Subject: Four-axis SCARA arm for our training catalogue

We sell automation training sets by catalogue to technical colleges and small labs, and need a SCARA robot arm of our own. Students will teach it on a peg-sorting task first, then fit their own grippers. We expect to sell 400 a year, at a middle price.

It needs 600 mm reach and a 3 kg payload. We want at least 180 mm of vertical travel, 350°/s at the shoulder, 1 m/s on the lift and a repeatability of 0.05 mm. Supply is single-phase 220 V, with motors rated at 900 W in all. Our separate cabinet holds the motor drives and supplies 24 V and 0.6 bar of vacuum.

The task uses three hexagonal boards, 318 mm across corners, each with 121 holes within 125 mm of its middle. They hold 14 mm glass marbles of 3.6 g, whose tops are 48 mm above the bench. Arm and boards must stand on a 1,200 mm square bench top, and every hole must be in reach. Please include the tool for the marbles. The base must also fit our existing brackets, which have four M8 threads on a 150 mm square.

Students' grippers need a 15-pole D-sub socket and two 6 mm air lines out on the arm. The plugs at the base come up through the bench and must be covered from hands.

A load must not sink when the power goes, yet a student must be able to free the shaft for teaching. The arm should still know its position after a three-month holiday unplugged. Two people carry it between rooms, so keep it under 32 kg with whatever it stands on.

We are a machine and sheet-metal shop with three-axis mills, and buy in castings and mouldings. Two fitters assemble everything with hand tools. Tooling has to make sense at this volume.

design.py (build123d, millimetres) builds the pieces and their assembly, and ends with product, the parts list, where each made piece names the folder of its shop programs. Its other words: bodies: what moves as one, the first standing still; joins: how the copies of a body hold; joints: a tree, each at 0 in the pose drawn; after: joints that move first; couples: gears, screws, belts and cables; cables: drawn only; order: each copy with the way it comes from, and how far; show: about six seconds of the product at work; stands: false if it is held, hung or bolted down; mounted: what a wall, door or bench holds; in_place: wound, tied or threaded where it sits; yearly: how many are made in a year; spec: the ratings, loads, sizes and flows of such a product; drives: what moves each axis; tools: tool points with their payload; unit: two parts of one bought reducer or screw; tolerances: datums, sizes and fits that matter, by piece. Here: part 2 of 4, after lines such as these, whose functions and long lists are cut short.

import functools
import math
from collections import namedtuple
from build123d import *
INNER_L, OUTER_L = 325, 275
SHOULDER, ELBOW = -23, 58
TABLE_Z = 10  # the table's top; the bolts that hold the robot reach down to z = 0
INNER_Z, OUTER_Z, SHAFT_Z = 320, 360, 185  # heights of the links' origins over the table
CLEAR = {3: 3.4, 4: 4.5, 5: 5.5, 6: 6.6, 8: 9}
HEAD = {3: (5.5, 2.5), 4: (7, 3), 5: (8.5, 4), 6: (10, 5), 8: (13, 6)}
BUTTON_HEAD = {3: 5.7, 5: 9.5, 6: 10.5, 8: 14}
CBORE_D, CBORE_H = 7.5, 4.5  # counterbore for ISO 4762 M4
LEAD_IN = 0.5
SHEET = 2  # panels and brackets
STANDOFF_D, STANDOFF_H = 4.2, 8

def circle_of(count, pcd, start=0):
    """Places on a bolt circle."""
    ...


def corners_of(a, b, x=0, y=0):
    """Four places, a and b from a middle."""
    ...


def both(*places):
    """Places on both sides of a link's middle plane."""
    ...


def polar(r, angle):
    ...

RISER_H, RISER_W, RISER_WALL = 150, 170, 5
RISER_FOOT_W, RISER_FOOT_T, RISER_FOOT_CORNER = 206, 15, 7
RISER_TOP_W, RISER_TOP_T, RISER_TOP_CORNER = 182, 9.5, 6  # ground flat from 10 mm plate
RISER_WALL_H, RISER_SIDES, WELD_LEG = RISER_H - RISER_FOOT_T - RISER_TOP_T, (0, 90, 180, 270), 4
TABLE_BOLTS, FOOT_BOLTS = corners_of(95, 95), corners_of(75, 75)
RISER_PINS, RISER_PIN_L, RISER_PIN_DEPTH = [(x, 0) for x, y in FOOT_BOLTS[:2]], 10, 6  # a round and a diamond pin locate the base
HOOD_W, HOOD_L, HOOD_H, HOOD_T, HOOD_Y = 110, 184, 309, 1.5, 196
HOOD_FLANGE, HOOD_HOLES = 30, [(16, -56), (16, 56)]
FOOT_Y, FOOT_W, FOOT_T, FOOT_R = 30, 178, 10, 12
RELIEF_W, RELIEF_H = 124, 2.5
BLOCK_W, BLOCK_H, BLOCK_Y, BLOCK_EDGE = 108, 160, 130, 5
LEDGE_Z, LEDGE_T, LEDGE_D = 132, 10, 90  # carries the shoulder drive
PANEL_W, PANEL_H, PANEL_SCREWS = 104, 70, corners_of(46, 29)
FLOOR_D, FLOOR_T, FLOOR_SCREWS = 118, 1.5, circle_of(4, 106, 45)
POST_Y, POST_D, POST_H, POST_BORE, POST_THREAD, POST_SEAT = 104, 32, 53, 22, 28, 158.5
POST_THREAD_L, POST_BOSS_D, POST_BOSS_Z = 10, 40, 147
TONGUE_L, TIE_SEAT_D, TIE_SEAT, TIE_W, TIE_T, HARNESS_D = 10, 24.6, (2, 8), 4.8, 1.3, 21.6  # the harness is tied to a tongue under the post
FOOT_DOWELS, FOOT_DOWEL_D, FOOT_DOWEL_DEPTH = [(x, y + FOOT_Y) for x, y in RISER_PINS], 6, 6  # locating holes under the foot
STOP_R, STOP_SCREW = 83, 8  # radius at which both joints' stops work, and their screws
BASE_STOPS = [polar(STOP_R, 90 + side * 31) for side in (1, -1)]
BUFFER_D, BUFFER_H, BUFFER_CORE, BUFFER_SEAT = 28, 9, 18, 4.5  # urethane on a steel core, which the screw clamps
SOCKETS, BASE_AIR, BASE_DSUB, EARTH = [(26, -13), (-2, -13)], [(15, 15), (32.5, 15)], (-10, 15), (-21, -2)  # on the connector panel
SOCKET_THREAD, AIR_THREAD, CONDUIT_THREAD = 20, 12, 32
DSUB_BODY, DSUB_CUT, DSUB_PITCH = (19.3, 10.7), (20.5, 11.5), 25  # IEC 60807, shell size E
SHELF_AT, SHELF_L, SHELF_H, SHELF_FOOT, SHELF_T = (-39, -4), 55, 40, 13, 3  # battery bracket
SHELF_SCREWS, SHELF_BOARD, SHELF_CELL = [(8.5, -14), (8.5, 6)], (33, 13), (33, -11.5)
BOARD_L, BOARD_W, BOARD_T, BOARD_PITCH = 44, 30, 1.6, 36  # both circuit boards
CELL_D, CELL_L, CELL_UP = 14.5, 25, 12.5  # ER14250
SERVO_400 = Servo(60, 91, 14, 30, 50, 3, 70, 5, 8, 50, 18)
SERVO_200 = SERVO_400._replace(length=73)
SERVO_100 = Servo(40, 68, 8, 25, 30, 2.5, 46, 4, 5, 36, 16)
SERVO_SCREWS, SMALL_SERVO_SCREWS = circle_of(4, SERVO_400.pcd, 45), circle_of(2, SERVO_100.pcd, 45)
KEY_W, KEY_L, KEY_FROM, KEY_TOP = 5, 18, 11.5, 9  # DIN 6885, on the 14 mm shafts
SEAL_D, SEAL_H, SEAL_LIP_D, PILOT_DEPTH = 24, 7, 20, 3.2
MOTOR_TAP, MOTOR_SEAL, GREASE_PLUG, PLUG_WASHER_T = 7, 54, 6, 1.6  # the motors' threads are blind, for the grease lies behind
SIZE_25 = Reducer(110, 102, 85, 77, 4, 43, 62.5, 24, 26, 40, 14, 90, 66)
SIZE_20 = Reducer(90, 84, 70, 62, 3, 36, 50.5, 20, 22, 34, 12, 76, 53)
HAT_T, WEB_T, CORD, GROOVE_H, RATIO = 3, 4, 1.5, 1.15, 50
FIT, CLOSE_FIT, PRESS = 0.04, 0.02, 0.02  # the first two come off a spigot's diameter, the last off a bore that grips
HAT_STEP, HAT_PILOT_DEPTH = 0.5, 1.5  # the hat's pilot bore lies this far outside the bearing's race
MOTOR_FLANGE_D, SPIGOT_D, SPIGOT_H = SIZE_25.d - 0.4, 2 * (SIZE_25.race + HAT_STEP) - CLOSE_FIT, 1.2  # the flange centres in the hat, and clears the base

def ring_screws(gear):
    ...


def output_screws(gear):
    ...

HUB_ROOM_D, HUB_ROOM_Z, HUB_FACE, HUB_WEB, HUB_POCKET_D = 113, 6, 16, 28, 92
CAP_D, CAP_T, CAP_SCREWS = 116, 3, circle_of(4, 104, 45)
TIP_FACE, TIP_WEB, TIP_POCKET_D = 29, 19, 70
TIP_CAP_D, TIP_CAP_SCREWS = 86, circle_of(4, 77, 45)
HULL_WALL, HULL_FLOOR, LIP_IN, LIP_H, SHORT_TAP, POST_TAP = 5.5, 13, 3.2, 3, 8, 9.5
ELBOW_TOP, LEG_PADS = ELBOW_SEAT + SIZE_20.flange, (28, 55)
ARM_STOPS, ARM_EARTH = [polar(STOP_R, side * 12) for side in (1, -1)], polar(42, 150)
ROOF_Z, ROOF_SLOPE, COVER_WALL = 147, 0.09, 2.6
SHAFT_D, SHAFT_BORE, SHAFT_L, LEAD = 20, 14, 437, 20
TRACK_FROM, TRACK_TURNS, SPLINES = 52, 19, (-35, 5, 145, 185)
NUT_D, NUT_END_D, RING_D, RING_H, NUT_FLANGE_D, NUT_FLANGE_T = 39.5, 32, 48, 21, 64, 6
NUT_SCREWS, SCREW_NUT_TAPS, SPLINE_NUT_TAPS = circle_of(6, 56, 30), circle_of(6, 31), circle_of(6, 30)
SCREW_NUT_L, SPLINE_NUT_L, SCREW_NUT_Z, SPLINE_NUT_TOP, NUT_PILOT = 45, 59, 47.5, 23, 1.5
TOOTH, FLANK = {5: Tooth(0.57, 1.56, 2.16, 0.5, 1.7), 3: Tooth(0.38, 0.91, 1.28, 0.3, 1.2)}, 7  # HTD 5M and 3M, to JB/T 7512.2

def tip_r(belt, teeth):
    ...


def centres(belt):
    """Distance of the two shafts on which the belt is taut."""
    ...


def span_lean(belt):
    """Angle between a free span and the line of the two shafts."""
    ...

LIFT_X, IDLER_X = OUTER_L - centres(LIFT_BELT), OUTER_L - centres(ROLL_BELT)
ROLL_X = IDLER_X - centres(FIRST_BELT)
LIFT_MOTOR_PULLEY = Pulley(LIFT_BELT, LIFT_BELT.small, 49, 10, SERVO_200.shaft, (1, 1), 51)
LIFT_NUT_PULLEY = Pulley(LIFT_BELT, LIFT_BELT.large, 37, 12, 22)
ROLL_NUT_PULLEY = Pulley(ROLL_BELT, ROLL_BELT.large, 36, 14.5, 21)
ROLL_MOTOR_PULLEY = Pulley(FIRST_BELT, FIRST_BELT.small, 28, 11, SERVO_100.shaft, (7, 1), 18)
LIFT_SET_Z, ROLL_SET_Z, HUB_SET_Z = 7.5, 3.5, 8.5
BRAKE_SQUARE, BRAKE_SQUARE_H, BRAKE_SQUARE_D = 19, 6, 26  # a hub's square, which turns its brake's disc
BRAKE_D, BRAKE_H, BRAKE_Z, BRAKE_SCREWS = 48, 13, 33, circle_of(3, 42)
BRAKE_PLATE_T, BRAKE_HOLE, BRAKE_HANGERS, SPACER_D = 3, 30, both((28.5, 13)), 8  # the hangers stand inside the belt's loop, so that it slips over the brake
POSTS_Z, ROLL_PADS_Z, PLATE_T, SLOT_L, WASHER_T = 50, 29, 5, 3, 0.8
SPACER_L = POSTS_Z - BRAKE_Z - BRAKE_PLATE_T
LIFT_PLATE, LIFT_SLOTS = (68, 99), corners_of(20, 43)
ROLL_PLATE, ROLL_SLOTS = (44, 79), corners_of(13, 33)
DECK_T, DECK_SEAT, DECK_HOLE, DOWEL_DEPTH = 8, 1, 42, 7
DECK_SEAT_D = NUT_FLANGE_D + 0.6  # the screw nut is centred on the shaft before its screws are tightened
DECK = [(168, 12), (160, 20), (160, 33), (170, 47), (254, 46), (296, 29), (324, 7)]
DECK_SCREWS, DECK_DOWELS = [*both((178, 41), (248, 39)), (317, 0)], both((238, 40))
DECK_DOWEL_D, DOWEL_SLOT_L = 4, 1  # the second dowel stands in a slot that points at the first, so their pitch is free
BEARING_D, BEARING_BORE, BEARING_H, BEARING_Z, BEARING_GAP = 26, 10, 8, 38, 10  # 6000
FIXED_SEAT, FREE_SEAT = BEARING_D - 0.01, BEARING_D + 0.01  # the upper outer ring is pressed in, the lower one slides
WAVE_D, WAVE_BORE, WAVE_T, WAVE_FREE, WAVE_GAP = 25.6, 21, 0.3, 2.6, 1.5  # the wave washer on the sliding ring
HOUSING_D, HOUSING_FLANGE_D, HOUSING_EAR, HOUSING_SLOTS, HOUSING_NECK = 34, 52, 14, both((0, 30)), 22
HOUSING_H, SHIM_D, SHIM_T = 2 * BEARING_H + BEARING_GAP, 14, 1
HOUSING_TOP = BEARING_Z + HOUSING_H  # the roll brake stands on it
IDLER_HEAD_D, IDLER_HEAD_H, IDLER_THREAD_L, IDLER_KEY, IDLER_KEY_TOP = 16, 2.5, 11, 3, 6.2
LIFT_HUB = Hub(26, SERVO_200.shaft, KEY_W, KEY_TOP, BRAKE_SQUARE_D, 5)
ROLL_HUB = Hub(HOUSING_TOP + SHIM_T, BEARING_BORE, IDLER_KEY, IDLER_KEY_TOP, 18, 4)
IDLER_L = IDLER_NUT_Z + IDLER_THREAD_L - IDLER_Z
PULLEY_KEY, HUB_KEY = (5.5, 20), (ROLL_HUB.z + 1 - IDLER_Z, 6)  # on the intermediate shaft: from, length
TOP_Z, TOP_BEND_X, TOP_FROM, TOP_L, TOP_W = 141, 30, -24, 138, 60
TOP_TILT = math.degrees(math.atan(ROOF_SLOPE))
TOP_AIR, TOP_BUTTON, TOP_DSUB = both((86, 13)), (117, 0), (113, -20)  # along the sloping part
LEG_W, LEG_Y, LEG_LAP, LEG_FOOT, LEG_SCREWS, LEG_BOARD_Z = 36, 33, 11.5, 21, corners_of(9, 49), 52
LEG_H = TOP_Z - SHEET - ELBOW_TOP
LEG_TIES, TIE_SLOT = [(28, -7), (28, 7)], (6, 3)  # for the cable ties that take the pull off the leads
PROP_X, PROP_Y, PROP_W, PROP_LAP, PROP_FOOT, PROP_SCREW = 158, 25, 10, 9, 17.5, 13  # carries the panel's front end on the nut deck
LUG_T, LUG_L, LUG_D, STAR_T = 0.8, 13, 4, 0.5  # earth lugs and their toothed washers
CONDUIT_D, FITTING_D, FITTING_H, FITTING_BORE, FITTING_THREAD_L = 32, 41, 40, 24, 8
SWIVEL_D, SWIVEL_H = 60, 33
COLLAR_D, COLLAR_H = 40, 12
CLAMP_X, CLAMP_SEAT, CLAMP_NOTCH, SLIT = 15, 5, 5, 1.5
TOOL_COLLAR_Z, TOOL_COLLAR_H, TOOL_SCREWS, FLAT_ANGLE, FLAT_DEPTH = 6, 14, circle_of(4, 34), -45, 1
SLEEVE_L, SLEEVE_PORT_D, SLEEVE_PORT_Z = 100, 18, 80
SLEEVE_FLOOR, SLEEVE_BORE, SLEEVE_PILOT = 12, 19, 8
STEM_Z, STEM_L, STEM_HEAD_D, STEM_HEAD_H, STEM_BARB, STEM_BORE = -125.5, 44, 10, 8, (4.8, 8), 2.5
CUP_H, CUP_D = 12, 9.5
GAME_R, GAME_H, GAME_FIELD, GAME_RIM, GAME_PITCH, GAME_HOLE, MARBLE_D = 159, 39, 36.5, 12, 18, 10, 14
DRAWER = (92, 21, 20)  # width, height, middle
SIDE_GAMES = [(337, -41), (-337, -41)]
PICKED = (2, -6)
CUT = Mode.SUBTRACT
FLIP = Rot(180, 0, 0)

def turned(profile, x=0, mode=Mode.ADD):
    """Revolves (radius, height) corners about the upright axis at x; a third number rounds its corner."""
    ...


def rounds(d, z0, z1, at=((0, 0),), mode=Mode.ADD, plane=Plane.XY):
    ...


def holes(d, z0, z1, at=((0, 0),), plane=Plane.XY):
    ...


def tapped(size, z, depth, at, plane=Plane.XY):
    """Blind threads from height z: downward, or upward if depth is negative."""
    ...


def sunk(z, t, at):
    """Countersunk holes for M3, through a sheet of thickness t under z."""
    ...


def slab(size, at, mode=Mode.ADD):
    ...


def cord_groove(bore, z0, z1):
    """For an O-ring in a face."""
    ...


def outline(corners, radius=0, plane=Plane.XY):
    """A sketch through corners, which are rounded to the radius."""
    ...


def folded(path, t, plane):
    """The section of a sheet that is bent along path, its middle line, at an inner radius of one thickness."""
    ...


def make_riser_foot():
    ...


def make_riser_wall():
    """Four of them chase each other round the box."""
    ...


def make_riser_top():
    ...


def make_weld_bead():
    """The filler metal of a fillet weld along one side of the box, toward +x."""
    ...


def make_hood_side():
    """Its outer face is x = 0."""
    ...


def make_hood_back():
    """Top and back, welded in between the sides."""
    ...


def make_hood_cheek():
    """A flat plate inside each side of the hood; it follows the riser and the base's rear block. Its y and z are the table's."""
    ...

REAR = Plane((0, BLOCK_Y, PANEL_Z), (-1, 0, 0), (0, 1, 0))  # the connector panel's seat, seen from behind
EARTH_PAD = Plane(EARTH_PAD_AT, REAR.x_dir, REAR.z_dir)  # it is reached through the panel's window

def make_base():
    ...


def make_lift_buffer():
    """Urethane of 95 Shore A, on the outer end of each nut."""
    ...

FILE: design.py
# ======== Sheet metal in and on the links but for the caps and the top panel

def plate(size, t, radius=3):
    extrude(outline(corners_of(size[0] / 2, size[1] / 2), radius), t)


def slots(d, z0, z1, at):
    """They let a belt be tensioned."""
    with BuildSketch(Plane.XY.offset(z0)) as sketch:
        with Locations(*at):
            SlotCenterToCenter(SLOT_L, d)
    extrude(sketch.sketch, z1 - z0, mode=CUT)


def dsub_screws(at):
    return [(at[0] + side * DSUB_PITCH / 2, at[1]) for side in (1, -1)]


def dsub_opening(at):
    """For a D-sub's body, with a notch for each screw lock."""
    with BuildSketch() as opening:
        with Locations(at):
            RectangleRounded(*DSUB_CUT, 2)
            SlotCenterToCenter(DSUB_PITCH, 3.2)
    return opening.sketch


def make_round_cover(d, t, screws, countersunk=True):
    with BuildPart() as cover:
        rounds(d, 0, t)
        sunk(t, t, screws) if countersunk else holes(CLEAR[3], 0, t, screws)
    return cover.part


def make_shoulder_cap():
    return make_round_cover(CAP_D, CAP_T, CAP_SCREWS)


def make_elbow_cap():
    return make_round_cover(TIP_CAP_D, CAP_T, TIP_CAP_SCREWS)


def make_bottom_cover():
    return make_round_cover(FLOOR_D, FLOOR_T, FLOOR_SCREWS, False)


SHELF_HOLES = [(SHELF_AT[0] + x, SHELF_AT[1] + y) for x, y in SHELF_SCREWS]


def make_connector_panel():
    with BuildPart() as panel:
        plate((PANEL_W, PANEL_H), SHEET, 5)
        holes(CLEAR[4], 0, SHEET, PANEL_SCREWS)
        holes(SOCKET_THREAD + 0.4, 0, SHEET, SOCKETS)
        holes(AIR_THREAD + 0.4, 0, SHEET, BASE_AIR)
        holes(CLEAR[3], 0, SHEET, SHELF_HOLES)
        holes(4, 0, SHEET, [EARTH])
        extrude(dsub_opening(BASE_DSUB), SHEET, mode=CUT)
    return panel.part


def board_holes(x=0, y=0):
    return [(x + side * BOARD_PITCH / 2, y) for side in (1, -1)]


SHELF_FACE = Plane((0, 0, 0), (0, 0, -1), (1, 0, 0))  # the battery bracket's outer face; x leads into the base


def make_battery_bracket():
    """Its foot lies behind the connector panel, under z = 0."""
    t = SHELF_T
    with BuildPart() as bracket:
        extrude(folded([(SHELF_FOOT, -t / 2), (t / 2, -t / 2), (t / 2, -SHELF_L)], t, Plane.XZ), SHELF_H / 2, both=True)
        holes(3, -t, 0, SHELF_SCREWS)
        holes(STANDOFF_D, 0, t, board_holes(*SHELF_BOARD), SHELF_FACE)
        holes(3, 0, t, [SHELF_CELL], SHELF_FACE)
    return bracket.part


def make_circuit_board():
    with BuildPart() as board:
        plate((BOARD_L, BOARD_W), BOARD_T, 2)
        holes(3.2, 0, BOARD_T, board_holes())
    return board.part


make_battery_board = make_brake_board = make_circuit_board


def make_lift_motor_plate():
    with BuildPart() as lift:
        plate(LIFT_PLATE, PLATE_T, 5)
        holes(SERVO_200.pilot + 0.3, 0, PLATE_T)
        holes(SERVO_200.screw, 0, PLATE_T, SERVO_SCREWS)
        holes(4, 0, PLATE_T, BRAKE_HANGERS)
        slots(CLEAR[4], 0, PLATE_T, LIFT_SLOTS)
    return lift.part


def make_roll_motor_plate():
    with BuildPart() as roll:
        plate(ROLL_PLATE, PLATE_T, 5)
        holes(SERVO_100.pilot + 0.3, 0, PLATE_T)
        holes(SERVO_100.screw, 0, PLATE_T, SMALL_SERVO_SCREWS)
        slots(CLEAR[4], 0, PLATE_T, ROLL_SLOTS)
    return roll.part


def brake_plate_plan():
    (x, y), edge = BRAKE_HANGERS[0], 5
    with BuildSketch() as plan:
        Circle(BRAKE_D / 2 + 0.5)
        RectangleRounded(x + edge, 2 * (y + edge), edge, align=(Align.MIN, Align.CENTER))
        fillet([v for v in plan.vertices() if 0 < v.X < BRAKE_D / 2], 4)
    return plan.sketch


def make_brake_plate():
    with BuildPart() as brake:
        extrude(brake_plate_plan(), BRAKE_PLATE_T)
        holes(BRAKE_HOLE, 0, BRAKE_PLATE_T)
        holes(3, 0, BRAKE_PLATE_T, BRAKE_SCREWS)
        holes(CLEAR[4], 0, BRAKE_PLATE_T, BRAKE_HANGERS)
    return brake.part


TOP_SLOPE = Plane(Pos(TOP_BEND_X, 0, -SHEET / 2) * Rot(0, TOP_TILT, 0) * Pos(0, 0, SHEET / 2))  # the sloping face of the top panel


def make_top_panel():
    """Level under the conduit's fitting, at z = 0; ahead of it, it follows the cover's slope."""
    t, under = SHEET, TOP_SLOPE.offset(-SHEET)
    run, drop = polar(TOP_L, TOP_TILT)
    with BuildPart() as panel:
        extrude(folded([(TOP_FROM, -t / 2), (TOP_BEND_X, -t / 2), (TOP_BEND_X + run, -t / 2 - drop)], t, Plane.XZ), TOP_W / 2, both=True)
        holes(CONDUIT_THREAD + 0.4, -t, 0)
        holes(AIR_THREAD + 0.4, 0, t, [*TOP_AIR, TOP_BUTTON], under)
        extrude(under * dsub_opening(TOP_DSUB), t, mode=CUT)
    return panel.part


LEG_FACE = Plane((0, LEG_Y - SHEET, LEG_BOARD_Z), (0, 0, 1), (0, 1, 0))  # a leg's inner face


def make_panel_leg():
    t, web = SHEET, LEG_Y - SHEET / 2
    with BuildPart() as leg:
        extrude(folded([(LEG_Y + LEG_FOOT, t / 2), (web, t / 2), (web, LEG_H - t / 2), (LEG_Y - LEG_LAP, LEG_H - t / 2)], t, Plane.YZ), LEG_W / 2, both=True)
        holes(CLEAR[4], 0, t, LEG_SCREWS[:2])
        holes(STANDOFF_D, 0, t, board_holes(), LEG_FACE)
        with BuildSketch(LEG_FACE):
            with Locations(*LEG_TIES):
                SlotOverall(*TIE_SLOT)
        extrude(amount=t, mode=CUT)
    return leg.part


PROP_H = TOP_Z - SHEET / 2 - ROOF_SLOPE * (PROP_X - TOP_BEND_X) - SHEET / math.cos(math.radians(TOP_TILT)) - POSTS_Z - DECK_T  # to the middle of its lap


def make_panel_prop():
    t, (run, drop) = SHEET, polar(PROP_LAP, TOP_TILT)
    with BuildPart() as prop:
        extrude(folded([(PROP_FOOT, t / 2), (0, t / 2), (0, PROP_H), (run, PROP_H - drop)], t, Plane.XZ), PROP_W / 2, both=True)
        holes(CLEAR[3], 0, t, [(PROP_SCREW, 0)])
    return prop.part


# ======== Turned and milled pieces but for post, collars and tool

def tube_profile(d, bore, length, edge=0.3):
    r, b = d / 2, bore / 2
    return [(b + edge, 0), (r - edge, 0), (r, edge), (r, length - edge), (r - edge, length), (b + edge, length), (b, length - edge), (b, edge)]


def make_tube(d, bore, length, edge=0.3):
    with BuildPart() as tube:
        turned(tube_profile(d, bore, length, edge))
    return tube.part


def make_brake_spacer():
    return make_tube(SPACER_D, CLEAR[4], SPACER_L)


BEARING_SPACER = (14, BEARING_BORE + 0.2, BEARING_GAP)


def make_bearing_spacer():
    return make_tube(*BEARING_SPACER)


POST_RELIEF, POST_RELIEF_D = 2.5, 25.8


TONGUE_END = -POST_THREAD_L - TONGUE_L


def make_conduit_post():
    """M28 x 1.5 at both ends. Half of the tube runs on below, with a seat for the tie that takes the pull off the leads."""
    r, bore, thread, neck, tie, end = POST_D / 2, POST_BORE / 2, POST_THREAD / 2, POST_RELIEF_D / 2, TIE_SEAT_D / 2, POST_THREAD_L
    half = [(neck, -end), (thread, thread - neck - end), (thread, -POST_RELIEF), (neck, -POST_RELIEF), (neck, 0), (r, 0)]
    upper, lower = (-end - z for z in TIE_SEAT)
    tongue = [(bore, TONGUE_END + 0.5), (bore + 0.5, TONGUE_END), (neck, TONGUE_END), (neck, lower), (tie, lower), (tie, upper), (neck, upper)]
    with BuildPart() as post:
        turned([*tongue, *half, *[(x, POST_H - z) for x, z in half[::-1]], (bore + 1, POST_H + end), (bore, POST_H + end - 1)])
        slab((POST_D, r, TONGUE_L), (0, r / 2, TONGUE_END + TONGUE_L / 2), CUT)
    return post.part


def flange_bore():
    """From the motor's side: its pilot, the shaft seal, and the way for the shaft."""
    pilot, seal, lip, e = SERVO_400.pilot / 2, SEAL_D / 2, SEAL_LIP_D / 2, LEAD_IN
    return [(pilot + e, 0), (pilot, e), (pilot, PILOT_DEPTH), (seal + e, PILOT_DEPTH), (seal, PILOT_DEPTH + e), (seal, PILOT_DEPTH + SEAL_H), (lip, PILOT_DEPTH + SEAL_H), (lip, SIZE_25.flange + SPIGOT_H)]


def make_motor_flange():
    """Its spigot centres the motor in the reducer's hat."""
    r, spigot, t = MOTOR_FLANGE_D / 2, SPIGOT_D / 2, SIZE_25.flange
    with BuildPart() as flange:
        turned([*flange_bore(), (spigot - 0.3, t + SPIGOT_H), (spigot, t + SPIGOT_H - 0.3), (spigot, t), (r, t), (r, LEAD_IN), (r - LEAD_IN, 0)])
        tapped(SERVO_400.screw, 0, -MOTOR_TAP, SERVO_SCREWS)
        holes(CLEAR[SIZE_25.screw], 0, t, ring_screws(SIZE_25))
    return flange.part


def pulley_height(pulley):
    return pulley.face + sum(pulley.flanges)


def groove_r(pulley):
    """Radius to the middle of a groove's round root."""
    tooth = TOOTH[pulley.belt.pitch]
    return tip_r(pulley.belt, pulley.teeth) - tooth.depth + tooth.root


@functools.cache
def toothed(pulley):
    """A pulley's section: round roots, flared flanks and rounded tips. A groove lies on +x."""
    tooth, tip, middle = TOOTH[pulley.belt.pitch], tip_r(pulley.belt, pulley.teeth), groove_r(pulley)
    x, y = polar(tooth.root, 90 + FLANK)
    run, flare = polar(tooth.depth / 2, FLANK)
    with BuildSketch() as groove:
        with BuildLine():
            ThreePointArc((x, y), (-tooth.root, 0), (x, -y))
            Polyline((x, -y), (x + run, -y - flare), (x + run, y + flare), (x, y))
        make_face()
    with BuildSketch() as section:
        Circle(tip)
        with PolarLocations(middle, pulley.teeth):
            add(groove.sketch, mode=CUT)
        fillet([v for v in section.vertices() if math.hypot(v.X, v.Y) > tip - 0.001], tooth.tip)
    return section.sketch


def pulley_body(pulley):
    (first, second), end = pulley.flanges, pulley_height(pulley)
    extrude(Plane.XY.offset(first) * toothed(pulley), pulley.face, dir=(0, 0, 1))
    if pulley.rim:
        rounds(pulley.rim, 0, first)
        rounds(pulley.rim, end - second, end)
    r = pulley.bore / 2
    turned([(0, 0), (r + 0.3, 0), (r, 0.3), (r, end - 0.3), (r + 0.3, end), (0, end)], mode=CUT)


def keyway(width, top, z0, z1, start=0):
    """Toward +x."""
    slab((top - start, width, z1 - z0), ((top + start) / 2, 0, (z0 + z1) / 2), CUT)


def set_screw_plane(z, angle=0):
    """Its z leads outward from the axis."""
    return Plane(Rot(0, 0, angle) * Pos(0, 0, z) * Rot(0, 90, 0))


def hub_profile(hub):
    """The turned blank's outside, from the square's end."""
    r, collar, end = BRAKE_SQUARE_D / 2, hub.collar_d / 2, BRAKE_SQUARE_H + hub.collar_h
    step = [(r, BRAKE_SQUARE_H), (collar, BRAKE_SQUARE_H)] if collar < r else []
    return [(r - 0.3, 0), (r, 0.3), *step, (collar, end - 0.3), (collar - 0.3, end)]


def brake_hub(hub):
    """Keyed to its shaft; the brake's disc slides on the square."""
    r, end = hub.bore / 2, BRAKE_SQUARE_H + hub.collar_h
    turned([(r, 0.3), (r + 0.3, 0), *hub_profile(hub), (r + 0.3, end), (r, end - 0.3)])
    with BuildSketch() as flats:
        Circle(BRAKE_SQUARE_D)
        Rectangle(BRAKE_SQUARE, BRAKE_SQUARE, rotation=45, mode=CUT)
    extrude(flats.sketch, BRAKE_SQUARE_H, mode=CUT)
    keyway(hub.key, hub.key_top + 0.3, 0, end)


def make_lift_brake_hub():
    """A set screw bears on the key."""
    with BuildPart() as hub:
        brake_hub(LIFT_HUB)
        holes(3, 0, LIFT_HUB.collar_d / 2, plane=set_screw_plane(HUB_SET_Z))
    return hub.part


def make_roll_brake_hub():
    with BuildPart() as hub:
        brake_hub(ROLL_HUB)
    return hub.part


def make_nut_pulley(pulley, screws):
    """Centred on the nut's end and screwed to it."""
    end = pulley_height(pulley)
    with BuildPart() as part:
        pulley_body(pulley)
        holes(NUT_D + FIT, end - NUT_PILOT, end)
        holes(CLEAR[4], 0, end, screws)
        holes(CBORE_D, 0, CBORE_H, screws)
    return part.part


def make_lift_nut_pulley():
    return make_nut_pulley(LIFT_NUT_PULLEY, SCREW_NUT_TAPS)


def make_roll_nut_pulley():
    return make_nut_pulley(ROLL_NUT_PULLEY, SPLINE_NUT_TAPS)


IDLER_NECK = (IDLER_L - IDLER_THREAD_L - 1, 2, 6.3)  # the thread's relief: from, length, diameter


def make_idler_shaft():
    """The intermediate shaft of the roll drive; an M8 nut draws pulleys, inner rings and the brake's hub against its head."""
    r, (neck, relief, neck_d) = BEARING_BORE / 2, IDLER_NECK
    with BuildPart() as shaft:
        turned([(0, 0), (IDLER_HEAD_D / 2, 0), (IDLER_HEAD_D / 2, IDLER_HEAD_H), (r, IDLER_HEAD_H), (r, neck - LEAD_IN), (r - LEAD_IN, neck), (neck_d / 2, neck), (neck_d / 2, neck + relief), (4, neck + relief), (4, IDLER_L - 0.8), (3.2, IDLER_L), (0, IDLER_L)])
        with BuildSketch(Plane.YZ.offset(IDLER_KEY_TOP - IDLER_KEY)):
            for start, length in (PULLEY_KEY, HUB_KEY):
                with Locations((0, start + length / 2)):
                    SlotOverall(length + 0.2, IDLER_KEY, 90)
        extrude(amount=IDLER_KEY, mode=CUT)
    return shaft.part


HOUSING_SEAT, FREE_DEPTH = POSTS_Z + DECK_T - BEARING_Z, BEARING_H + WAVE_GAP


def housing_plan():
    """Round under the brake, with an ear for each slot."""
    with BuildSketch() as plan:
        Circle(HOUSING_FLANGE_D / 2)
        SlotCenterToCenter(2 * HOUSING_SLOTS[0][1], HOUSING_EAR, 90)
        fillet([v for v in plan.vertices() if abs(v.Y) < HOUSING_FLANGE_D / 2 and abs(v.X) < HOUSING_EAR], 6.5)
    return plan.sketch


def make_idler_housing():
    r, free, fixed, neck, top, e = HOUSING_D / 2, FREE_SEAT / 2, FIXED_SEAT / 2, HOUSING_NECK / 2, HOUSING_H, LEAD_IN
    with BuildPart() as housing:
        turned([(0, 0), (r - e, 0), (r, e), (r, HOUSING_SEAT), (0, HOUSING_SEAT)])
        extrude(Plane.XY.offset(HOUSING_SEAT) * housing_plan(), top - HOUSING_SEAT)
        turned([(0, 0), (free + e, 0), (free, e), (free, FREE_DEPTH), (neck, FREE_DEPTH), (neck, top - BEARING_H), (fixed, top - BEARING_H), (fixed, top - e), (fixed + e, top), (0, top)], mode=CUT)
        slots(CLEAR[4], HOUSING_SEAT, top, HOUSING_SLOTS)
        holes(3, HOUSING_SEAT, top, BRAKE_SCREWS)
    return housing.part


def from_nose(places):
    return [(x - OUTER_L, y) for x, y in places]


def deck_plan():
    return outline(from_nose([*DECK, *[(x, -y) for x, y in DECK[::-1]]]), 7)


DECK_IDLER = from_nose([(IDLER_X, 0)])[0]
DECK_IDLER_SCREWS = [(DECK_IDLER[0] + x, y) for x, y in HOUSING_SLOTS]
DECK_PROP = from_nose([(PROP_X + PROP_SCREW, PROP_Y)])


def make_nut_deck():
    """Carries the screw nut and the intermediate shaft, and is notched to pass the roll motor's plugs; its origin is on the shaft's axis."""
    with BuildPart() as deck:
        extrude(deck_plan(), DECK_T)
        holes(DECK_SEAT_D, DECK_T - DECK_SEAT, DECK_T)
        holes(DECK_HOLE, 0, DECK_T)
        holes(4, 0, DECK_T, [*NUT_SCREWS, *DECK_IDLER_SCREWS])
        holes(DECK_DOWEL_D, 0, DECK_T, from_nose(DECK_DOWELS[:1]))
        with BuildSketch():
            with Locations(*from_nose(DECK_DOWELS[1:])):
                SlotCenterToCenter(DOWEL_SLOT_L, DECK_DOWEL_D + FIT, 90)
        extrude(amount=DECK_T, mode=CUT)
        holes(CLEAR[4], 0, DECK_T, from_nose(DECK_SCREWS))
        holes(3, 0, DECK_T, DECK_PROP)
        slots(HOUSING_D + 0.4, 0, DECK_T, [DECK_IDLER])
    return deck.part


CLAMP = Plane((-CLAMP_X, 0, COLLAR_H / 2), (1, 0, 0), (0, 1, 0))  # the clamp screw's axis


def make_stop_collar():
    """Slit on the side away from the nose."""
    with BuildPart() as collar:
        turned(tube_profile(COLLAR_D, SHAFT_D, COLLAR_H, LEAD_IN))
        with BuildSketch(CLAMP.offset(CLAMP_SEAT)):
            with Locations((-CLAMP_NOTCH / 2, 0)):
                SlotCenterToCenter(CLAMP_NOTCH, CBORE_D)
        extrude(amount=COLLAR_D / 2, mode=CUT)
        holes(CLEAR[4], 0, CLAMP_SEAT, plane=CLAMP)
        holes(4, -COLLAR_D / 2, 0, plane=CLAMP)
        slab((COLLAR_D / 2, SLIT, COLLAR_H), (-COLLAR_D / 2 + 2, 0, COLLAR_H / 2), CUT)
    return collar.part


def make_tool_collar():
    with BuildPart() as collar:
        turned(tube_profile(COLLAR_D, SHAFT_D, TOOL_COLLAR_H))
        holes(CLEAR[3], 0, TOOL_COLLAR_H, TOOL_SCREWS)
        holes(5, 0, COLLAR_D / 2, plane=set_screw_plane(TOOL_COLLAR_H / 2, FLAT_ANGLE))
    return collar.part


def make_tool_sleeve():
    """The shaft's end centres it; the vacuum tube can be reached through the side hole."""
    r, bore = COLLAR_D / 2, SHAFT_D / 2
    with BuildPart() as sleeve:
        turned([(4, 0), (r - 0.5, 0), (r, 0.5), (r, SLEEVE_L - 0.3), (r - 0.3, SLEEVE_L), (bore + LEAD_IN, SLEEVE_L), (bore, SLEEVE_L - LEAD_IN), (bore, SLEEVE_L - SLEEVE_PILOT),
                (SLEEVE_BORE / 2, SLEEVE_L - SLEEVE_PILOT - 0.5), (SLEEVE_BORE / 2, SLEEVE_FLOOR), (4, SLEEVE_FLOOR)])
        tapped(3, SLEEVE_L, SHORT_TAP, TOOL_SCREWS)
        holes(SLEEVE_PORT_D, 0, r, plane=set_screw_plane(SLEEVE_PORT_Z, FLAT_ANGLE))
    return sleeve.part


STEM_NIPPLE, STEM_NECK = (5, 5), (2.5, 6.3)  # diameter and length; the relief's length and diameter
STEM_WAIST, STEM_WAIST_L, STEM_TIP = 4.1, 2, (3.6, 4.5)  # behind the cup's bead and the barb for 6 x 4 tube


def make_cup_stem():
    """M8, set for height and locked by a nut; the cup below, the vacuum tube above."""
    (nipple, below), (barb, above), (relief, neck), (tip, cone), head = STEM_NIPPLE, STEM_BARB, STEM_NECK, STEM_TIP, STEM_HEAD_H
    waist, groove, top = STEM_WAIST / 2, STEM_WAIST_L, STEM_L + above
    with BuildPart() as stem:
        turned([(STEM_BORE / 2, -below), (nipple / 2 - 0.5, -below), (nipple / 2, 0.5 - below), (nipple / 2, -groove), (waist, -groove), (waist, 0),
                (STEM_HEAD_D / 2, 0), (STEM_HEAD_D / 2, head), (neck / 2, head), (neck / 2, head + relief), (4, head + relief), (4, STEM_L - 0.8), (3.2, STEM_L),
                (waist, STEM_L), (waist, STEM_L + groove), (barb / 2, STEM_L + groove), (barb / 2, top - cone), (tip / 2, top), (STEM_BORE / 2, top)])
    return stem.part


# ======== Bought units but for shaft, fittings, button and cup

def make_servo_stator(servo):
    """The flange's face is z = 0 and the shaft points up; the power plug is on +x."""
    half, back, ear = servo.size / 2, servo.cap_h - servo.length, servo.ear
    screws = SERVO_SCREWS if servo.size == 60 else SMALL_SERVO_SCREWS
    notch = screws[0][0] - HEAD[servo.screw][0] / 2 - 0.7
    with BuildPart() as case:
        extrude(outline(corners_of(half, half), servo.size / 15), back)
        for x, y in corners_of(notch + 10, notch + 10):
            extrude(outline(corners_of(10, 10, x, y), 4, Plane.XY.offset(-ear)), back + ear, mode=CUT)
        rounds(servo.pilot - CLOSE_FIT, 0, servo.pilot_h)
        slab((11, 16, 13), (half + 5.5, 0, back + 7.5))
        holes(CLEAR[servo.screw], -ear, 0, screws)
        holes(0.58 * servo.size + 0.8, back + 7, -9)
        holes(servo.shaft + 0.06, back, servo.pilot_h)
    return case.part


def make_servo_encoder(servo):
    back = -servo.length
    with BuildPart() as cap:
        rounds(servo.cap_d, back, back + servo.cap_h)
        fillet(cap.edges().sort_by(Axis.Z)[0], 3)
        slab((12, 13, 9), (servo.cap_d / 2 + 4, 0, back + 8))
        holes(servo.cap_d - 8, back + 4, back + servo.cap_h)
    return cap.part


def make_servo_rotor(servo):
    """Magnets, shaft and code disc. The large shafts have a keyseat and an M5 hole, the small one a flat."""
    back = servo.cap_h - servo.length
    with BuildPart() as rotor:
        rounds(servo.shaft, back - 6, servo.shaft_l)
        chamfer(rotor.edges().sort_by(Axis.Z)[-1], LEAD_IN)
        rounds(0.58 * servo.size, back + 7.1, -9.1)
        rounds(servo.cap_d - 14, back - 7, back - 6)
        if servo.size == 60:
            keyway(KEY_W, KEY_TOP, KEY_FROM, servo.shaft_l, KEY_TOP - KEY_W)
            holes(5, servo.shaft_l - 10, servo.shaft_l)
        else:
            keyway(servo.shaft, servo.shaft, 5, servo.shaft_l, servo.shaft / 2 - 0.5)
    return rotor.part


def make_flexspline(gear):
    """Hat type. A reducer's origin is the middle of the hat's outer face."""
    r, tube = (gear.d - FIT) / 2, gear.flex / 2
    with BuildPart() as hat:
        turned([(r, 0), (r, HAT_T), (gear.race + 0.1, HAT_T), (gear.race - 1, HAT_T - 0.8), (tube, HAT_T - 0.8), (tube, gear.height - 2), (tube - 0.7, gear.height - 2), (tube - 0.7, HAT_PILOT_DEPTH), (gear.race + HAT_STEP, HAT_PILOT_DEPTH), (gear.race + HAT_STEP, 0)])
        cord_groove(gear.ring_seal, 0, GROOVE_H)
        holes(CLEAR[gear.screw], 0, HAT_T, ring_screws(gear))
    return hat.part


def make_bearing_outer(gear):
    """The crossed roller bearing's outer ring, with its rollers."""
    r, race, middle = (gear.d - FIT) / 2, gear.race + 0.05, gear.ring_h / 2
    with BuildPart() as ring:
        turned([(r, HAT_T), (r, gear.ring_h), (race, gear.ring_h), (race, middle + 2.5), (race - 2.5, middle), (race, middle - 2.5), (race, HAT_T)])
        holes(CLEAR[gear.screw], HAT_T, gear.ring_h, ring_screws(gear))
    return ring.part


def make_bearing_inner(gear):
    race, bore, middle = gear.race, gear.flex / 2 + 1.5, gear.ring_h / 2
    with BuildPart() as ring:
        turned([(bore, HAT_T + 1), (race, HAT_T + 1), (race, middle - 2.5), (race - 2.5, middle), (race, middle + 2.5), (race, gear.inner_h), (bore, gear.inner_h)])
        holes(gear.screw, gear.inner_h - 10, gear.inner_h, output_screws(gear))
    return ring.part


def make_circular_spline(gear):
    with BuildPart() as spline:
        rounds(gear.out_d - FIT, gear.inner_h, gear.height)
        holes(gear.flex + 0.2, gear.inner_h, gear.height)
        cord_groove(gear.out_seal, gear.height - GROOVE_H, gear.height)
        holes(CLEAR[gear.screw], gear.inner_h, gear.height, output_screws(gear))
    return spline.part

def make_wave_generator(gear):
    """Its hub is keyed to the motor's shaft and screwed against its end. The Oldham coupling between hub and cam isn't drawn."""
    end, cam, bore, top = SERVO_400.shaft_l - gear.flange, gear.flex / 2 - 0.8, SERVO_400.shaft / 2 + 0.01, gear.height - 2
    with BuildPart() as wave:
        turned([(bore, 2), (13, 2), (13, gear.inner_h + 1), (cam, gear.inner_h + 1), (cam, top), (7, top), (7, end + WEB_T), (CLEAR[5] / 2, end + WEB_T), (CLEAR[5] / 2, end), (bore, end)])
        keyway(KEY_W, KEY_TOP + 0.3, 2, end)
    return wave.part


def make_shaft():
    """Hollow, with a right-hand ball track, two pairs of spline tracks and the tool's flat."""
    r = SHAFT_D / 2 - 0.01
    with BuildPart(mode=Mode.PRIVATE) as turn:
        with BuildLine():
            helix = Helix(LEAD, LEAD, r + 0.5)
        with BuildSketch(Plane.XZ):
            with Locations((r + 0.5, 0)):
                Circle(1.7)
        sweep(path=helix, is_frenet=True)
    with BuildPart() as shaft:
        rounds(2 * r, 0, SHAFT_L)
        chamfer(shaft.edges().filter_by(GeomType.CIRCLE), LEAD_IN)
        with Locations(*[Pos(0, 0, TRACK_FROM + k * LEAD) * Rot(0, 0, 100) for k in range(TRACK_TURNS)]):
            add(turn.part, mode=CUT)
        holes(3, 0, SHAFT_L, [polar(r + 0.8, angle) for angle in SPLINES])
        holes(SHAFT_BORE, 0, SHAFT_L)
        with Locations(Rot(0, 0, FLAT_ANGLE)):
            slab((2, 12, 10), (SHAFT_D / 2 - FLAT_DEPTH + 1, 0, TOOL_COLLAR_Z + TOOL_COLLAR_H / 2), CUT)
    return shaft.part


def race_profile(r, z):
    """The two ball rows between a rotary nut and its ring, whose flange's outer face is z."""
    return [(r + bump, z + at) for row in (6, 15) for bump, at in ((0, row - 2), (1.5, row), (0, row + 2))]


def make_nut_ring():
    """The flanged outer ring of a rotary nut's angular contact bearing."""
    bore, seat_r, flange = NUT_D / 2 + 0.05, (RING_D - FIT) / 2, (NUT_FLANGE_D - FIT) / 2
    with BuildPart() as ring:
        turned([(bore, 0), *race_profile(bore, 0), (bore, RING_H), (seat_r, RING_H), (seat_r, NUT_FLANGE_T), (flange, NUT_FLANGE_T), (flange, 0)])
        holes(CLEAR[4], 0, NUT_FLANGE_T, NUT_SCREWS)
    return ring.part


SCREW_RING_Z = POSTS_Z + DECK_T - DECK_SEAT


def make_screw_nut():
    """Its origin is that of its ring; the pulley is screwed to its lower end."""
    r, bore, low = NUT_D / 2, SHAFT_D / 2 + 0.02, SCREW_NUT_Z - SCREW_RING_Z
    with BuildPart() as nut:
        turned([(bore, low), (r, low), *race_profile(r, 0), (r, RING_H + 1), (NUT_END_D / 2, RING_H + 1), (NUT_END_D / 2, low + SCREW_NUT_L), (bore, low + SCREW_NUT_L)])
        holes(4, low, low + 8, SCREW_NUT_TAPS)
    return nut.part


def make_spline_nut():
    """Four rows of balls run in the shaft's straight tracks; the pulley is screwed to its upper end."""
    r, bore, top = NUT_D / 2, SHAFT_D / 2 + 0.02, SPLINE_NUT_TOP
    with BuildPart() as nut:
        turned([(bore, top - SPLINE_NUT_L), (NUT_END_D / 2, top - SPLINE_NUT_L), (NUT_END_D / 2, -1), (r, -1), *race_profile(r, 0), (r, top), (bore, top)])
        rounds(2.9, top - SPLINE_NUT_L + 4, top - 10, [polar(SHAFT_D / 2 + 0.79, angle) for angle in SPLINES])
        holes(4, top - 8, top, SPLINE_NUT_TAPS)
    return nut.part


def make_brake():
    """Coil, springs and armature; it hangs under z = 0."""
    r = BRAKE_D / 2
    with BuildPart() as brake:
        turned([(13.5, 0), (r, 0), (r, -BRAKE_H), (10, -BRAKE_H), (10, -8), (13.5, -8), (13.5, -5.55), (18.5, -5.55), (18.5, -1.95), (13.5, -1.95)])
        holes(CLEAR[3], -BRAKE_H, 0, BRAKE_SCREWS)
    return brake.part


def make_brake_disc():
    with BuildPart() as disc:
        with BuildSketch(Plane.XY.offset(-5.5)):
            Circle(18)
            Rectangle(BRAKE_SQUARE + 0.1, BRAKE_SQUARE + 0.1, rotation=45, mode=CUT)
        extrude(amount=3.5)
    return disc.part


def make_keyed_pulley(pulley, key, key_top):
    with BuildPart() as part:
        pulley_body(pulley)
        keyway(key, key_top + 0.3, 0, pulley_height(pulley))
    return part.part


def make_lift_motor_pulley():
    """A set screw bears on the key."""
    with BuildPart() as part:
        add(make_keyed_pulley(LIFT_MOTOR_PULLEY, KEY_W, KEY_TOP))
        holes(3, 0, LIFT_MOTOR_PULLEY.rim / 2, plane=set_screw_plane(LIFT_SET_Z))
    return part.part


def make_roll_motor_pulley():
    """Two set screws; one bears on the motor shaft's flat."""
    with BuildPart() as part:
        pulley_body(ROLL_MOTOR_PULLEY)
        for angle in (0, 90):
            holes(3, 0, ROLL_MOTOR_PULLEY.rim / 2, plane=set_screw_plane(ROLL_SET_Z, angle))
    return part.part


def make_wave_washer():
    """Three waves, drawn 0.1 into each face that they press on."""
    swing = (WAVE_GAP + 0.2 - WAVE_T) / 2
    rim = lambda d: Edge.make_spline([(*polar(d / 2, a), swing * (1 + math.cos(math.radians(3 * a))) - 0.1) for a in range(0, 360, 10)], periodic=True)
    with BuildPart() as washer:
        add(Solid.extrude(Face.make_surface_from_curves(rim(WAVE_BORE), rim(WAVE_D)), (0, 0, WAVE_T)))
    return washer.part


def make_cable_tie():
    """Drawn tight round the post's tongue and the harness; its head is on +y."""
    r, bundle = TIE_SEAT_D / 2, HARNESS_D / 2
    with BuildPart() as tie:
        with BuildSketch():
            for more, mode in ((TIE_T, Mode.ADD), (0, CUT)):
                with BuildLine():
                    ThreePointArc((-r - more, 0), (0, -r - more), (r + more, 0))
                    ThreePointArc((r + more, 0), (0, bundle + more), (-r - more, 0))
                make_face(mode=mode)
        extrude(amount=TIE_W / 2, both=True)
        slab((6, 4, TIE_W + 1), (0, bundle + 2.2, 0))
    return tie.part


def make_belt(belt):
    """The small wheel is at the origin, the large one along +x. Its teeth are drawn on the free spans."""
    tooth, span = TOOTH[belt.pitch], centres(belt)
    small, large = tip_r(belt, belt.small), tip_r(belt, belt.large)
    lean = span_lean(belt)
    with BuildPart() as part:
        with BuildSketch():
            for more, mode in ((tooth.back, Mode.ADD), (0, CUT)):
                (ax, ay), (bx, by) = polar(small + more, 90 + lean), polar(large + more, 90 + lean)
                with BuildLine():
                    ThreePointArc((ax, ay), (-small - more, 0), (ax, -ay))
                    ThreePointArc((span + bx, by), (span + large + more, 0), (span + bx, -by))
                    Line((ax, ay), (span + bx, by))
                    Line((ax, -ay), (span + bx, -by))
                make_face(mode=mode)
            first, last = math.sqrt(2 * small * tooth.depth) + belt.pitch / 2, span * math.cos(math.radians(lean)) - math.sqrt(2 * large * tooth.depth) - belt.pitch / 2
            spots = [Vector(*polar(small - tooth.depth / 4, 90 + lean)) + Vector(*polar(first + k * belt.pitch, lean)) for k in range(int((last - first) / belt.pitch) + 1)]
            with Locations(*both(*[(p.X, p.Y) for p in spots])):
                Circle(tooth.root - 0.05)
        extrude(amount=belt.width)
    return part.part


def make_solid_of(profile):
    with BuildPart() as part:
        turned(profile)
    return part.part


def make_shaft_seal():
    r, lip = SEAL_D / 2, SERVO_400.shaft / 2
    return make_solid_of([(lip, 0), (r, 0), (r, SEAL_H), (r - 1.5, SEAL_H), (r - 1.5, 1.5), (lip + 1.5, 1.5), (lip + 1.5, SEAL_H - 1), (lip, SEAL_H - 1)])


def make_buffer():
    r, core = BUFFER_D / 2, BUFFER_CORE / 2
    return make_solid_of([(core, 0), (r, 0), (r, BUFFER_H - 1), (r - 1, BUFFER_H), (core, BUFFER_H)])


def make_buffer_core():
    r, hole, head = BUFFER_CORE / 2, STOP_SCREW / 2 + 0.2, BUTTON_HEAD[STOP_SCREW] / 2 + 0.3
    return make_solid_of([(hole, 0), (r, 0), (r, BUFFER_H), (head, BUFFER_H), (head, BUFFER_SEAT), (hole, BUFFER_SEAT)])


def hexagon(flats, z0, z1):
    with BuildSketch(Plane.XY.offset(z0)) as sketch:
        RegularPolygon(flats / 2, 6, major_radius=False)
    extrude(sketch.sketch, z1 - z0)


def make_lock_nut(thread, flats, height):
    with BuildPart() as nut:
        hexagon(flats, 0, height)
        holes(thread, 0, height)
    return nut.part


def make_nylon_nut():
    """ISO 7040 M8."""
    with BuildPart() as nut:
        hexagon(13, 0, 6.8)
        turned([(0, 6.8), (6.1, 6.8), (5.2, 9.2), (0, 9.2)])
        holes(8, 0, 9.2)
    return nut.part


def make_screw_lock():
    """It holds a D-sub in its panel, and takes the plug's screw."""
    with BuildPart() as lock:
        hexagon(5, 0, 5)
        holes(3, 1, 5)
        rounds(3, -6, 0)
    return lock.part


def make_lug():
    """Ring terminal for M4; its barrel lies along +x."""
    with BuildPart() as lug:
        rounds(8, 0, LUG_T)
        slab((7, LUG_D, LUG_T), (3.5, 0, LUG_T / 2))
        rounds(LUG_D, 6, LUG_L, [(0, LUG_D / 2)], plane=Plane.YZ)
        holes(4.3, 0, LUG_T)
    return lug.part


def make_conduit_fitting():
    """M32 x 1.5; it grips the conduit's corrugations and lets it swivel."""
    r, bore, grip = FITTING_D / 2, FITTING_BORE / 2, CONDUIT_D / 2 + 0.2
    return make_solid_of([(bore, -FITTING_THREAD_L), (CONDUIT_THREAD / 2, -FITTING_THREAD_L), (CONDUIT_THREAD / 2, 0), (r, 0), (r, 22), (r - 1, 22.5), (r - 1, 24), (r, 24.5), (r, FITTING_H - 4), (r - 2, FITTING_H), (grip, FITTING_H), (grip, 20), (bore, 20)])


def make_conduit_swivel():
    r, bore = SWIVEL_D / 2, POST_BORE / 2
    return make_solid_of([(POST_THREAD / 2, 0), (POST_D / 2 + 1, 0), (r - 4, 5), (r - 1, 5), (r, 6), (r, 15), (r - 1, 16), (FITTING_D / 2, 16), (FITTING_D / 2, SWIVEL_H), (CONDUIT_THREAD / 2, SWIVEL_H), (CONDUIT_THREAD / 2, SWIVEL_H - 11),
                          (bore, SWIVEL_H - 11), (bore, POST_THREAD_L + 1), (POST_THREAD / 2, POST_THREAD_L + 1)])


def make_air_fitting():
    """Bulkhead union for 6 mm tube, M12 x 1."""
    with BuildPart() as fitting:
        turned([(0, -10), (AIR_THREAD / 2, -10), (AIR_THREAD / 2, 0), (6, 10), (6, 12), (4.5, 12), (4.5, 15), (5, 15), (5, 18), (3.6, 18), (3.6, 19), (5.5, 19), (5.5, 20.5), (0, 20.5)])
        hexagon(14, 0, 9)
        holes(6.1, -10, 20.5)
    return fitting.part


def make_button():
    """Its bezel and body, M12 x 1."""
    return make_solid_of([(0, -13), (4, -13), (4, -9), (AIR_THREAD / 2, -9), (AIR_THREAD / 2, 0), (7, 0), (7, 7), (5.6, 7), (5.6, 2), (0, 2)])


def make_button_cap():
    return make_solid_of([(0, 2), (5.55, 2), (5.55, 11), (4.5, 12), (0, 12.5)])


def make_socket():
    """Round plug socket, M20 x 1."""
    r = SOCKET_THREAD / 2
    return make_solid_of([(0, -12), (r - 2, -12), (r - 2, -8), (r, -8), (r, 0), (r + 2.5, 0), (r + 2.5, 2), (r, 2), (r, 12), (r - 1.5, 12), (r - 1.5, 4), (0, 4)])


def make_dsub():
    """15 poles, shell size E."""
    with BuildPart() as socket:
        plate((31, 12.5), 1, 1.5)
        extrude(outline([(-8.6, 4), (-7.2, -4), (7.2, -4), (8.6, 4)], 2), 6)
        extrude(outline(corners_of(DSUB_BODY[0] / 2, DSUB_BODY[1] / 2), 2.5), -8)
        holes(3.2, 0, 1, dsub_screws((0, 0)))
    return socket.part


def make_cell_clip():
    """It holds the cell along x, and is screwed down at the origin."""
    r = CELL_D / 2
    with BuildPart() as clip:
        with BuildSketch(Plane.YZ):
            with Locations((0, CELL_UP)):
                Circle(r + 1.2)
            Rectangle(11, CELL_UP - 4, align=(Align.CENTER, Align.MIN))
            with Locations((0, CELL_UP)):
                Circle(r, mode=CUT)
                Rectangle(11, 2 * r, align=(Align.CENTER, Align.MIN), mode=CUT)
        extrude(amount=7, both=True)
        holes(6.4, 1.2, CELL_UP)
        holes(3.2, 0, 1.2)
    return clip.part


def make_suction_cup():
    """Stretched over the stem's bead; its lip closes on a marble."""
    r, stem, waist = CUP_D / 2, STEM_NIPPLE[0] / 2 - 0.15, STEM_WAIST / 2 - 0.15
    return make_solid_of([(stem, -STEM_WAIST_L), (waist, -STEM_WAIST_L), (waist, 0), (r, 0), (r, -5.5), (r - 1.3, -7), (r, -8.3), (r - 1.5, -9.6), (r, -CUP_H), (r - 0.7, -CUP_H), (1.5, -9.5), (1.5, -5.2), (stem, -5.2)])


def game_place(column, row):
    return column * GAME_PITCH * math.cos(math.radians(30)), row * GAME_PITCH / 2


def make_game_board():
    """A star of 121 holes inside a raised rim; a drawer shows in front and behind."""
    star = [(c, r) for c in range(-8, 9) for r in range(-12, 13) if (c + r) % 2 == 0 and (c <= 4 and abs(r) <= c + 8 or c >= -4 and abs(r) <= 8 - c)]
    width, height, middle = DRAWER
    with BuildPart() as board:
        extrude(outline(circle_of(6, 2 * GAME_R)), GAME_H)
        fillet(board.edges().group_by(Axis.Z)[-1], 4)
        extrude(outline(circle_of(6, 2 * (GAME_R - GAME_RIM)), 0, Plane.XY.offset(GAME_FIELD)), GAME_H, mode=CUT)
        holes(GAME_HOLE, GAME_FIELD - 14, GAME_FIELD, [game_place(*place) for place in star])
        for side in (1, -1):
            with BuildSketch(Plane.XZ.offset(side * GAME_R * math.cos(math.radians(30)))):
                with Locations((0, middle)):
                    RectangleRounded(width + 2, height + 2, 3)
                    RectangleRounded(width, height, 2, mode=CUT)
            extrude(amount=4, both=True, mode=CUT)
    return board.part


def make_marble():
    with BuildPart() as marble:
        Sphere(MARBLE_D / 2)
    return marble.part


# ======== Standard parts

def socket(flats, z, depth):
    with BuildSketch(Plane.XY.offset(z)) as sketch:
        RegularPolygon(flats / 2, 6, major_radius=False)
    extrude(sketch.sketch, -depth, mode=CUT)


def shank(d, length):
    return [(0, -length), (0.4 * d, -length), (d / 2, 0.1 * d - length)]


@functools.cache
def make_cap_screw(d, length):
    """ISO 4762."""
    head, key = HEAD[d]
    with BuildPart() as screw:
        turned([*shank(d, length), (d / 2, 0), (head / 2, 0), (head / 2, 0.9 * d), (head / 2 - 0.1 * d, d), (0, d)])
        socket(key, d, 0.55 * d)
    return screw.part


@functools.cache
def make_button_screw(d, length):
    """ISO 7380."""
    r, h = BUTTON_HEAD[d] / 2, 0.55 * d
    with BuildPart() as screw:
        turned([*shank(d, length), (d / 2, 0), (r, 0), (r, 0.15 * h), (0.8 * r, 0.62 * h), (0.42 * r, h), (0, h)])
        socket(round(0.62 * d * 2) / 2, h, 0.6 * h)
    return screw.part


@functools.cache
def make_sunk_screw(length):
    """ISO 10642 M3."""
    with BuildPart() as screw:
        turned([*shank(3, length), (1.5, -1.86), (3.36, 0), (0, 0)])
        socket(2, 0, 1.1)
    return screw.part


@functools.cache
def make_set_screw(length):
    """ISO 4026 M3."""
    with BuildPart() as screw:
        turned([*shank(3, length), (1.5, 0), (0, 0)])
        socket(1.5, 0, 1.5)
    return screw.part


def make_ring(d, bore, z0, z1):
    return make_solid_of([(bore / 2, z0), (d / 2, z0), (d / 2, z1), (bore / 2, z1)])


def make_o_ring(bore):
    with BuildPart() as ring:
        Torus((bore + CORD) / 2, CORD / 2)
    return ring.part


def make_rod(d, length):
    with BuildPart() as rod:
        rounds(d, 0, length)
        chamfer(rod.edges().filter_by(GeomType.CIRCLE), 0.4)
    return rod.part


def make_diamond_pin(d, length, depth):
    """Its ground shank is pressed in this deep. Its head bears only along y, so the pitch of the two holes is free."""
    r = d / 2
    with BuildPart() as pin:
        add(make_rod(d, length))
        with BuildSketch(Plane.XY.offset(depth)):
            Circle(2 * r)
            Polygon((0.8 * r, 0), (0, 1.4 * r), (-0.8 * r, 0), (0, -1.4 * r), mode=CUT)
        extrude(amount=length, mode=CUT)
    return pin.part


def make_key(width, top, start, length, round_ends=False):
    """DIN 6885, lying on +x of its shaft's axis."""
    with BuildPart() as key:
        with BuildSketch(Plane.YZ.offset(top - width)):
            with Locations((0, start + length / 2)):
                SlotOverall(length, width, 90) if round_ends else Rectangle(width, length)
        extrude(amount=width)
    return key.part


# ======== Where things stand

def up(z):
    return Pos(0, 0, z)


TABLE = up(TABLE_Z)
BASE = TABLE * Pos(0, -FOOT_Y, RISER_H)
INNER = TABLE * Pos(0, -FOOT_Y, INNER_Z) * Rot(0, 0, SHOULDER - 90)
TIP = INNER * Pos(INNER_L, 0, 0)
OUTER = TIP * up(OUTER_Z - INNER_Z) * Rot(0, 0, ELBOW)
NOSE, IDLER, LIFT, ROLL = (OUTER * Pos(x, 0, 0) for x in (OUTER_L, IDLER_X, LIFT_X, ROLL_X))
QUILL = NOSE * up(SHAFT_Z - OUTER_Z)
SHOULDER_MOTOR = BASE * up(LEDGE_Z) * Rot(0, 0, 90)
ELBOW_MOTOR = OUTER * up(ELBOW_TOP) * Rot(0, 0, 180) * FLIP
LIFT_MOTOR = LIFT * up(POSTS_Z + PLATE_T) * Rot(0, 0, 90) * FLIP
ROLL_MOTOR = ROLL * up(ROLL_PADS_Z + PLATE_T) * FLIP
SHOULDER_GEAR, SHOULDER_OUTPUT = SHOULDER_MOTOR * up(SIZE_25.flange), INNER * up(HUB_FACE - SIZE_25.height)
ELBOW_GEAR, ELBOW_OUTPUT = ELBOW_MOTOR * up(SIZE_20.flange), TIP * up(TIP_FACE + SIZE_20.height) * FLIP
LIFT_PULLEY = LIFT_MOTOR * up(POSTS_Z + PLATE_T - LIFT_MOTOR_PULLEY.z)
ROLL_PULLEY = ROLL_MOTOR * up(ROLL_PADS_Z + PLATE_T - ROLL_MOTOR_PULLEY.z)
LIFT_HUB_AT, ROLL_BRAKE = LIFT * up(LIFT_HUB.z) * Rot(0, 0, 90), IDLER * up(HOUSING_TOP) * FLIP
PANEL = BASE * REAR.location
SHELF = PANEL * Pos(*SHELF_AT, 0) * SHELF_FACE.location
POST = BASE * Pos(0, POST_Y, POST_SEAT)
LEGS = [OUTER * up(ELBOW_TOP) * Rot(0, 0, angle) for angle in (0, 180)]
LEG_BOARD = LEGS[1] * LEG_FACE.location
EARTH_STUD, BASE_EARTH = PANEL * Pos(*EARTH, 0) * FLIP, BASE * EARTH_PAD.location
LUGS = [EARTH_STUD * up(STAR_T) * Rot(0, 0, 90), EARTH_STUD * up(STAR_T + LUG_T) * Rot(0, 0, -30), OUTER * Pos(*ARM_EARTH, ELBOW_TOP + STAR_T) * Rot(0, 0, 75),
        BASE_EARTH * up(STAR_T) * Rot(0, 0, -80), BASE_EARTH * up(STAR_T + LUG_T) * Rot(0, 0, -150)]
SLOPE = OUTER * up(TOP_Z) * TOP_SLOPE.location
HOOD = [TABLE * Pos(0, HOOD_Y, 0) * Rot(0, 0, angle) * Pos(HOOD_W / 2, 0, 0) for angle in (0, 180)]
GAMES = [TABLE * Pos(*at) for at in (Vector(*tuple(QUILL.position)[:2]) - Vector(*game_place(*PICKED)), *SIDE_GAMES)]
MARBLE_Z = GAME_FIELD + math.sqrt(MARBLE_D**2 - GAME_HOLE**2) / 2
BEARINGS_Z = (BEARING_Z, BEARING_Z + BEARING_H + BEARING_GAP)
WAVE_TOP = SERVO_400.shaft_l + WEB_T
GREASE_HOLES = [INNER * up(HUB_WEB), TIP * up(TIP_WEB) * FLIP]
MIDDLE = [(0, 0)]


def at(frame, places, z, part, turn=Location()):
    """Copies of a part at places in a frame."""
    return [frame * Pos(x, y, z) * turn * part for x, y in places]


if __name__ == "__main__":
    cap, button, sunk_screw = make_cap_screw, make_button_screw, make_sunk_screw
    wall, hood_side, leg, buffer, fitting, air, air_nut = make_riser_wall(), make_hood_side(), make_panel_leg(), make_buffer(), make_conduit_fitting(), make_air_fitting(), make_lock_nut(AIR_THREAD, 14, 3)
    stator, encoder, rotor = make_servo_stator(SERVO_200), make_servo_encoder(SERVO_200), make_servo_rotor(SERVO_200)
    key, washer, nut_ring, dsub = make_key(KEY_W, KEY_TOP, KEY_FROM, KEY_L), make_ring(10, 5.3, 0, 1), make_nut_ring(), make_dsub()
    standoff, game, marble, core, lug, lock = make_ring(STANDOFF_D, 3, 0, STANDOFF_H), make_game_board(), make_marble(), make_buffer_core(), make_lug(), make_screw_lock()
    small_nut, star, slot_washer = make_lock_nut(3, 5.5, 2.4), make_ring(8, 4.3, 0, STAR_T), make_ring(9, 4.3, 0, WASHER_T)
    bead, brake, disc, lift_buffer = make_weld_bead(), make_brake(), make_brake_disc(), make_lift_buffer()
    shim, plug_washer = make_ring(SHIM_D, BEARING_BORE + 0.1, 0, SHIM_T), make_ring(12, 6.4, 0, PLUG_WASHER_T)
    assembly = Compound(children=[
        TABLE * make_riser_foot(),  # Riser foot-1
        *[TABLE * Rot(0, 0, angle) * Pos(RISER_WALL / 2, RISER_WALL - RISER_W / 2, RISER_FOOT_T + RISER_WALL_H / 2) * Rot(90, 0, 0) * wall for angle in RISER_SIDES],  # Riser wall
        TABLE * up(RISER_H - RISER_TOP_T) * make_riser_top(),  # Riser top-1
        *[TABLE * Rot(0, 0, angle) * place * bead for place in (up(RISER_FOOT_T), up(RISER_H - RISER_TOP_T) * FLIP) for angle in RISER_SIDES],  # Weld bead
        *at(TABLE, RISER_PINS[:1], RISER_H - RISER_PIN_DEPTH, make_rod(FOOT_DOWEL_D, RISER_PIN_L)),  # Riser dowel
        *at(TABLE, RISER_PINS[1:], RISER_H - RISER_PIN_DEPTH, make_diamond_pin(FOOT_DOWEL_D, RISER_PIN_L, RISER_PIN_DEPTH)),  # Diamond pin
        *at(TABLE, TABLE_BOLTS, RISER_FOOT_T, cap(8, 25)),  # Table bolt
        *[side * hood_side for side in HOOD],  # Hood side
        TABLE * Pos(0, HOOD_Y, 0) * make_hood_back(),  # Hood back-1
        *at(TABLE, [(HOOD_W / 2 - 2 * HOOD_T, 0), (HOOD_T - HOOD_W / 2, 0)], 0, make_hood_cheek()),  # Hood cheek
        *[screw for side in HOOD for screw in at(side, HOOD_HOLES, HOOD_T, button(5, 10))],  # Hood screw
        BASE * make_base(),  # Base-1
        *at(TABLE, FOOT_BOLTS, RISER_H + FOOT_T, cap(8, 20)),  # Foot bolt
        BASE * up(RELIEF_H) * make_bottom_cover(),  # Bottom cover-1
        *at(BASE, FLOOR_SCREWS, RELIEF_H, button(3, 6), FLIP),  # Bottom cover screw
        *at(BASE, BASE_STOPS, BLOCK_H, cap(STOP_SCREW, 12)),  # Shoulder stop screw
        PANEL * make_connector_panel(),  # Connector panel-1
        *at(PANEL, PANEL_SCREWS, SHEET, cap(4, 8)),  # Panel screw
        *at(PANEL, SOCKETS[:1], SHEET, make_socket()),  # Power socket
        *at(PANEL, SOCKETS[1:], SHEET, make_socket()),  # Signal socket
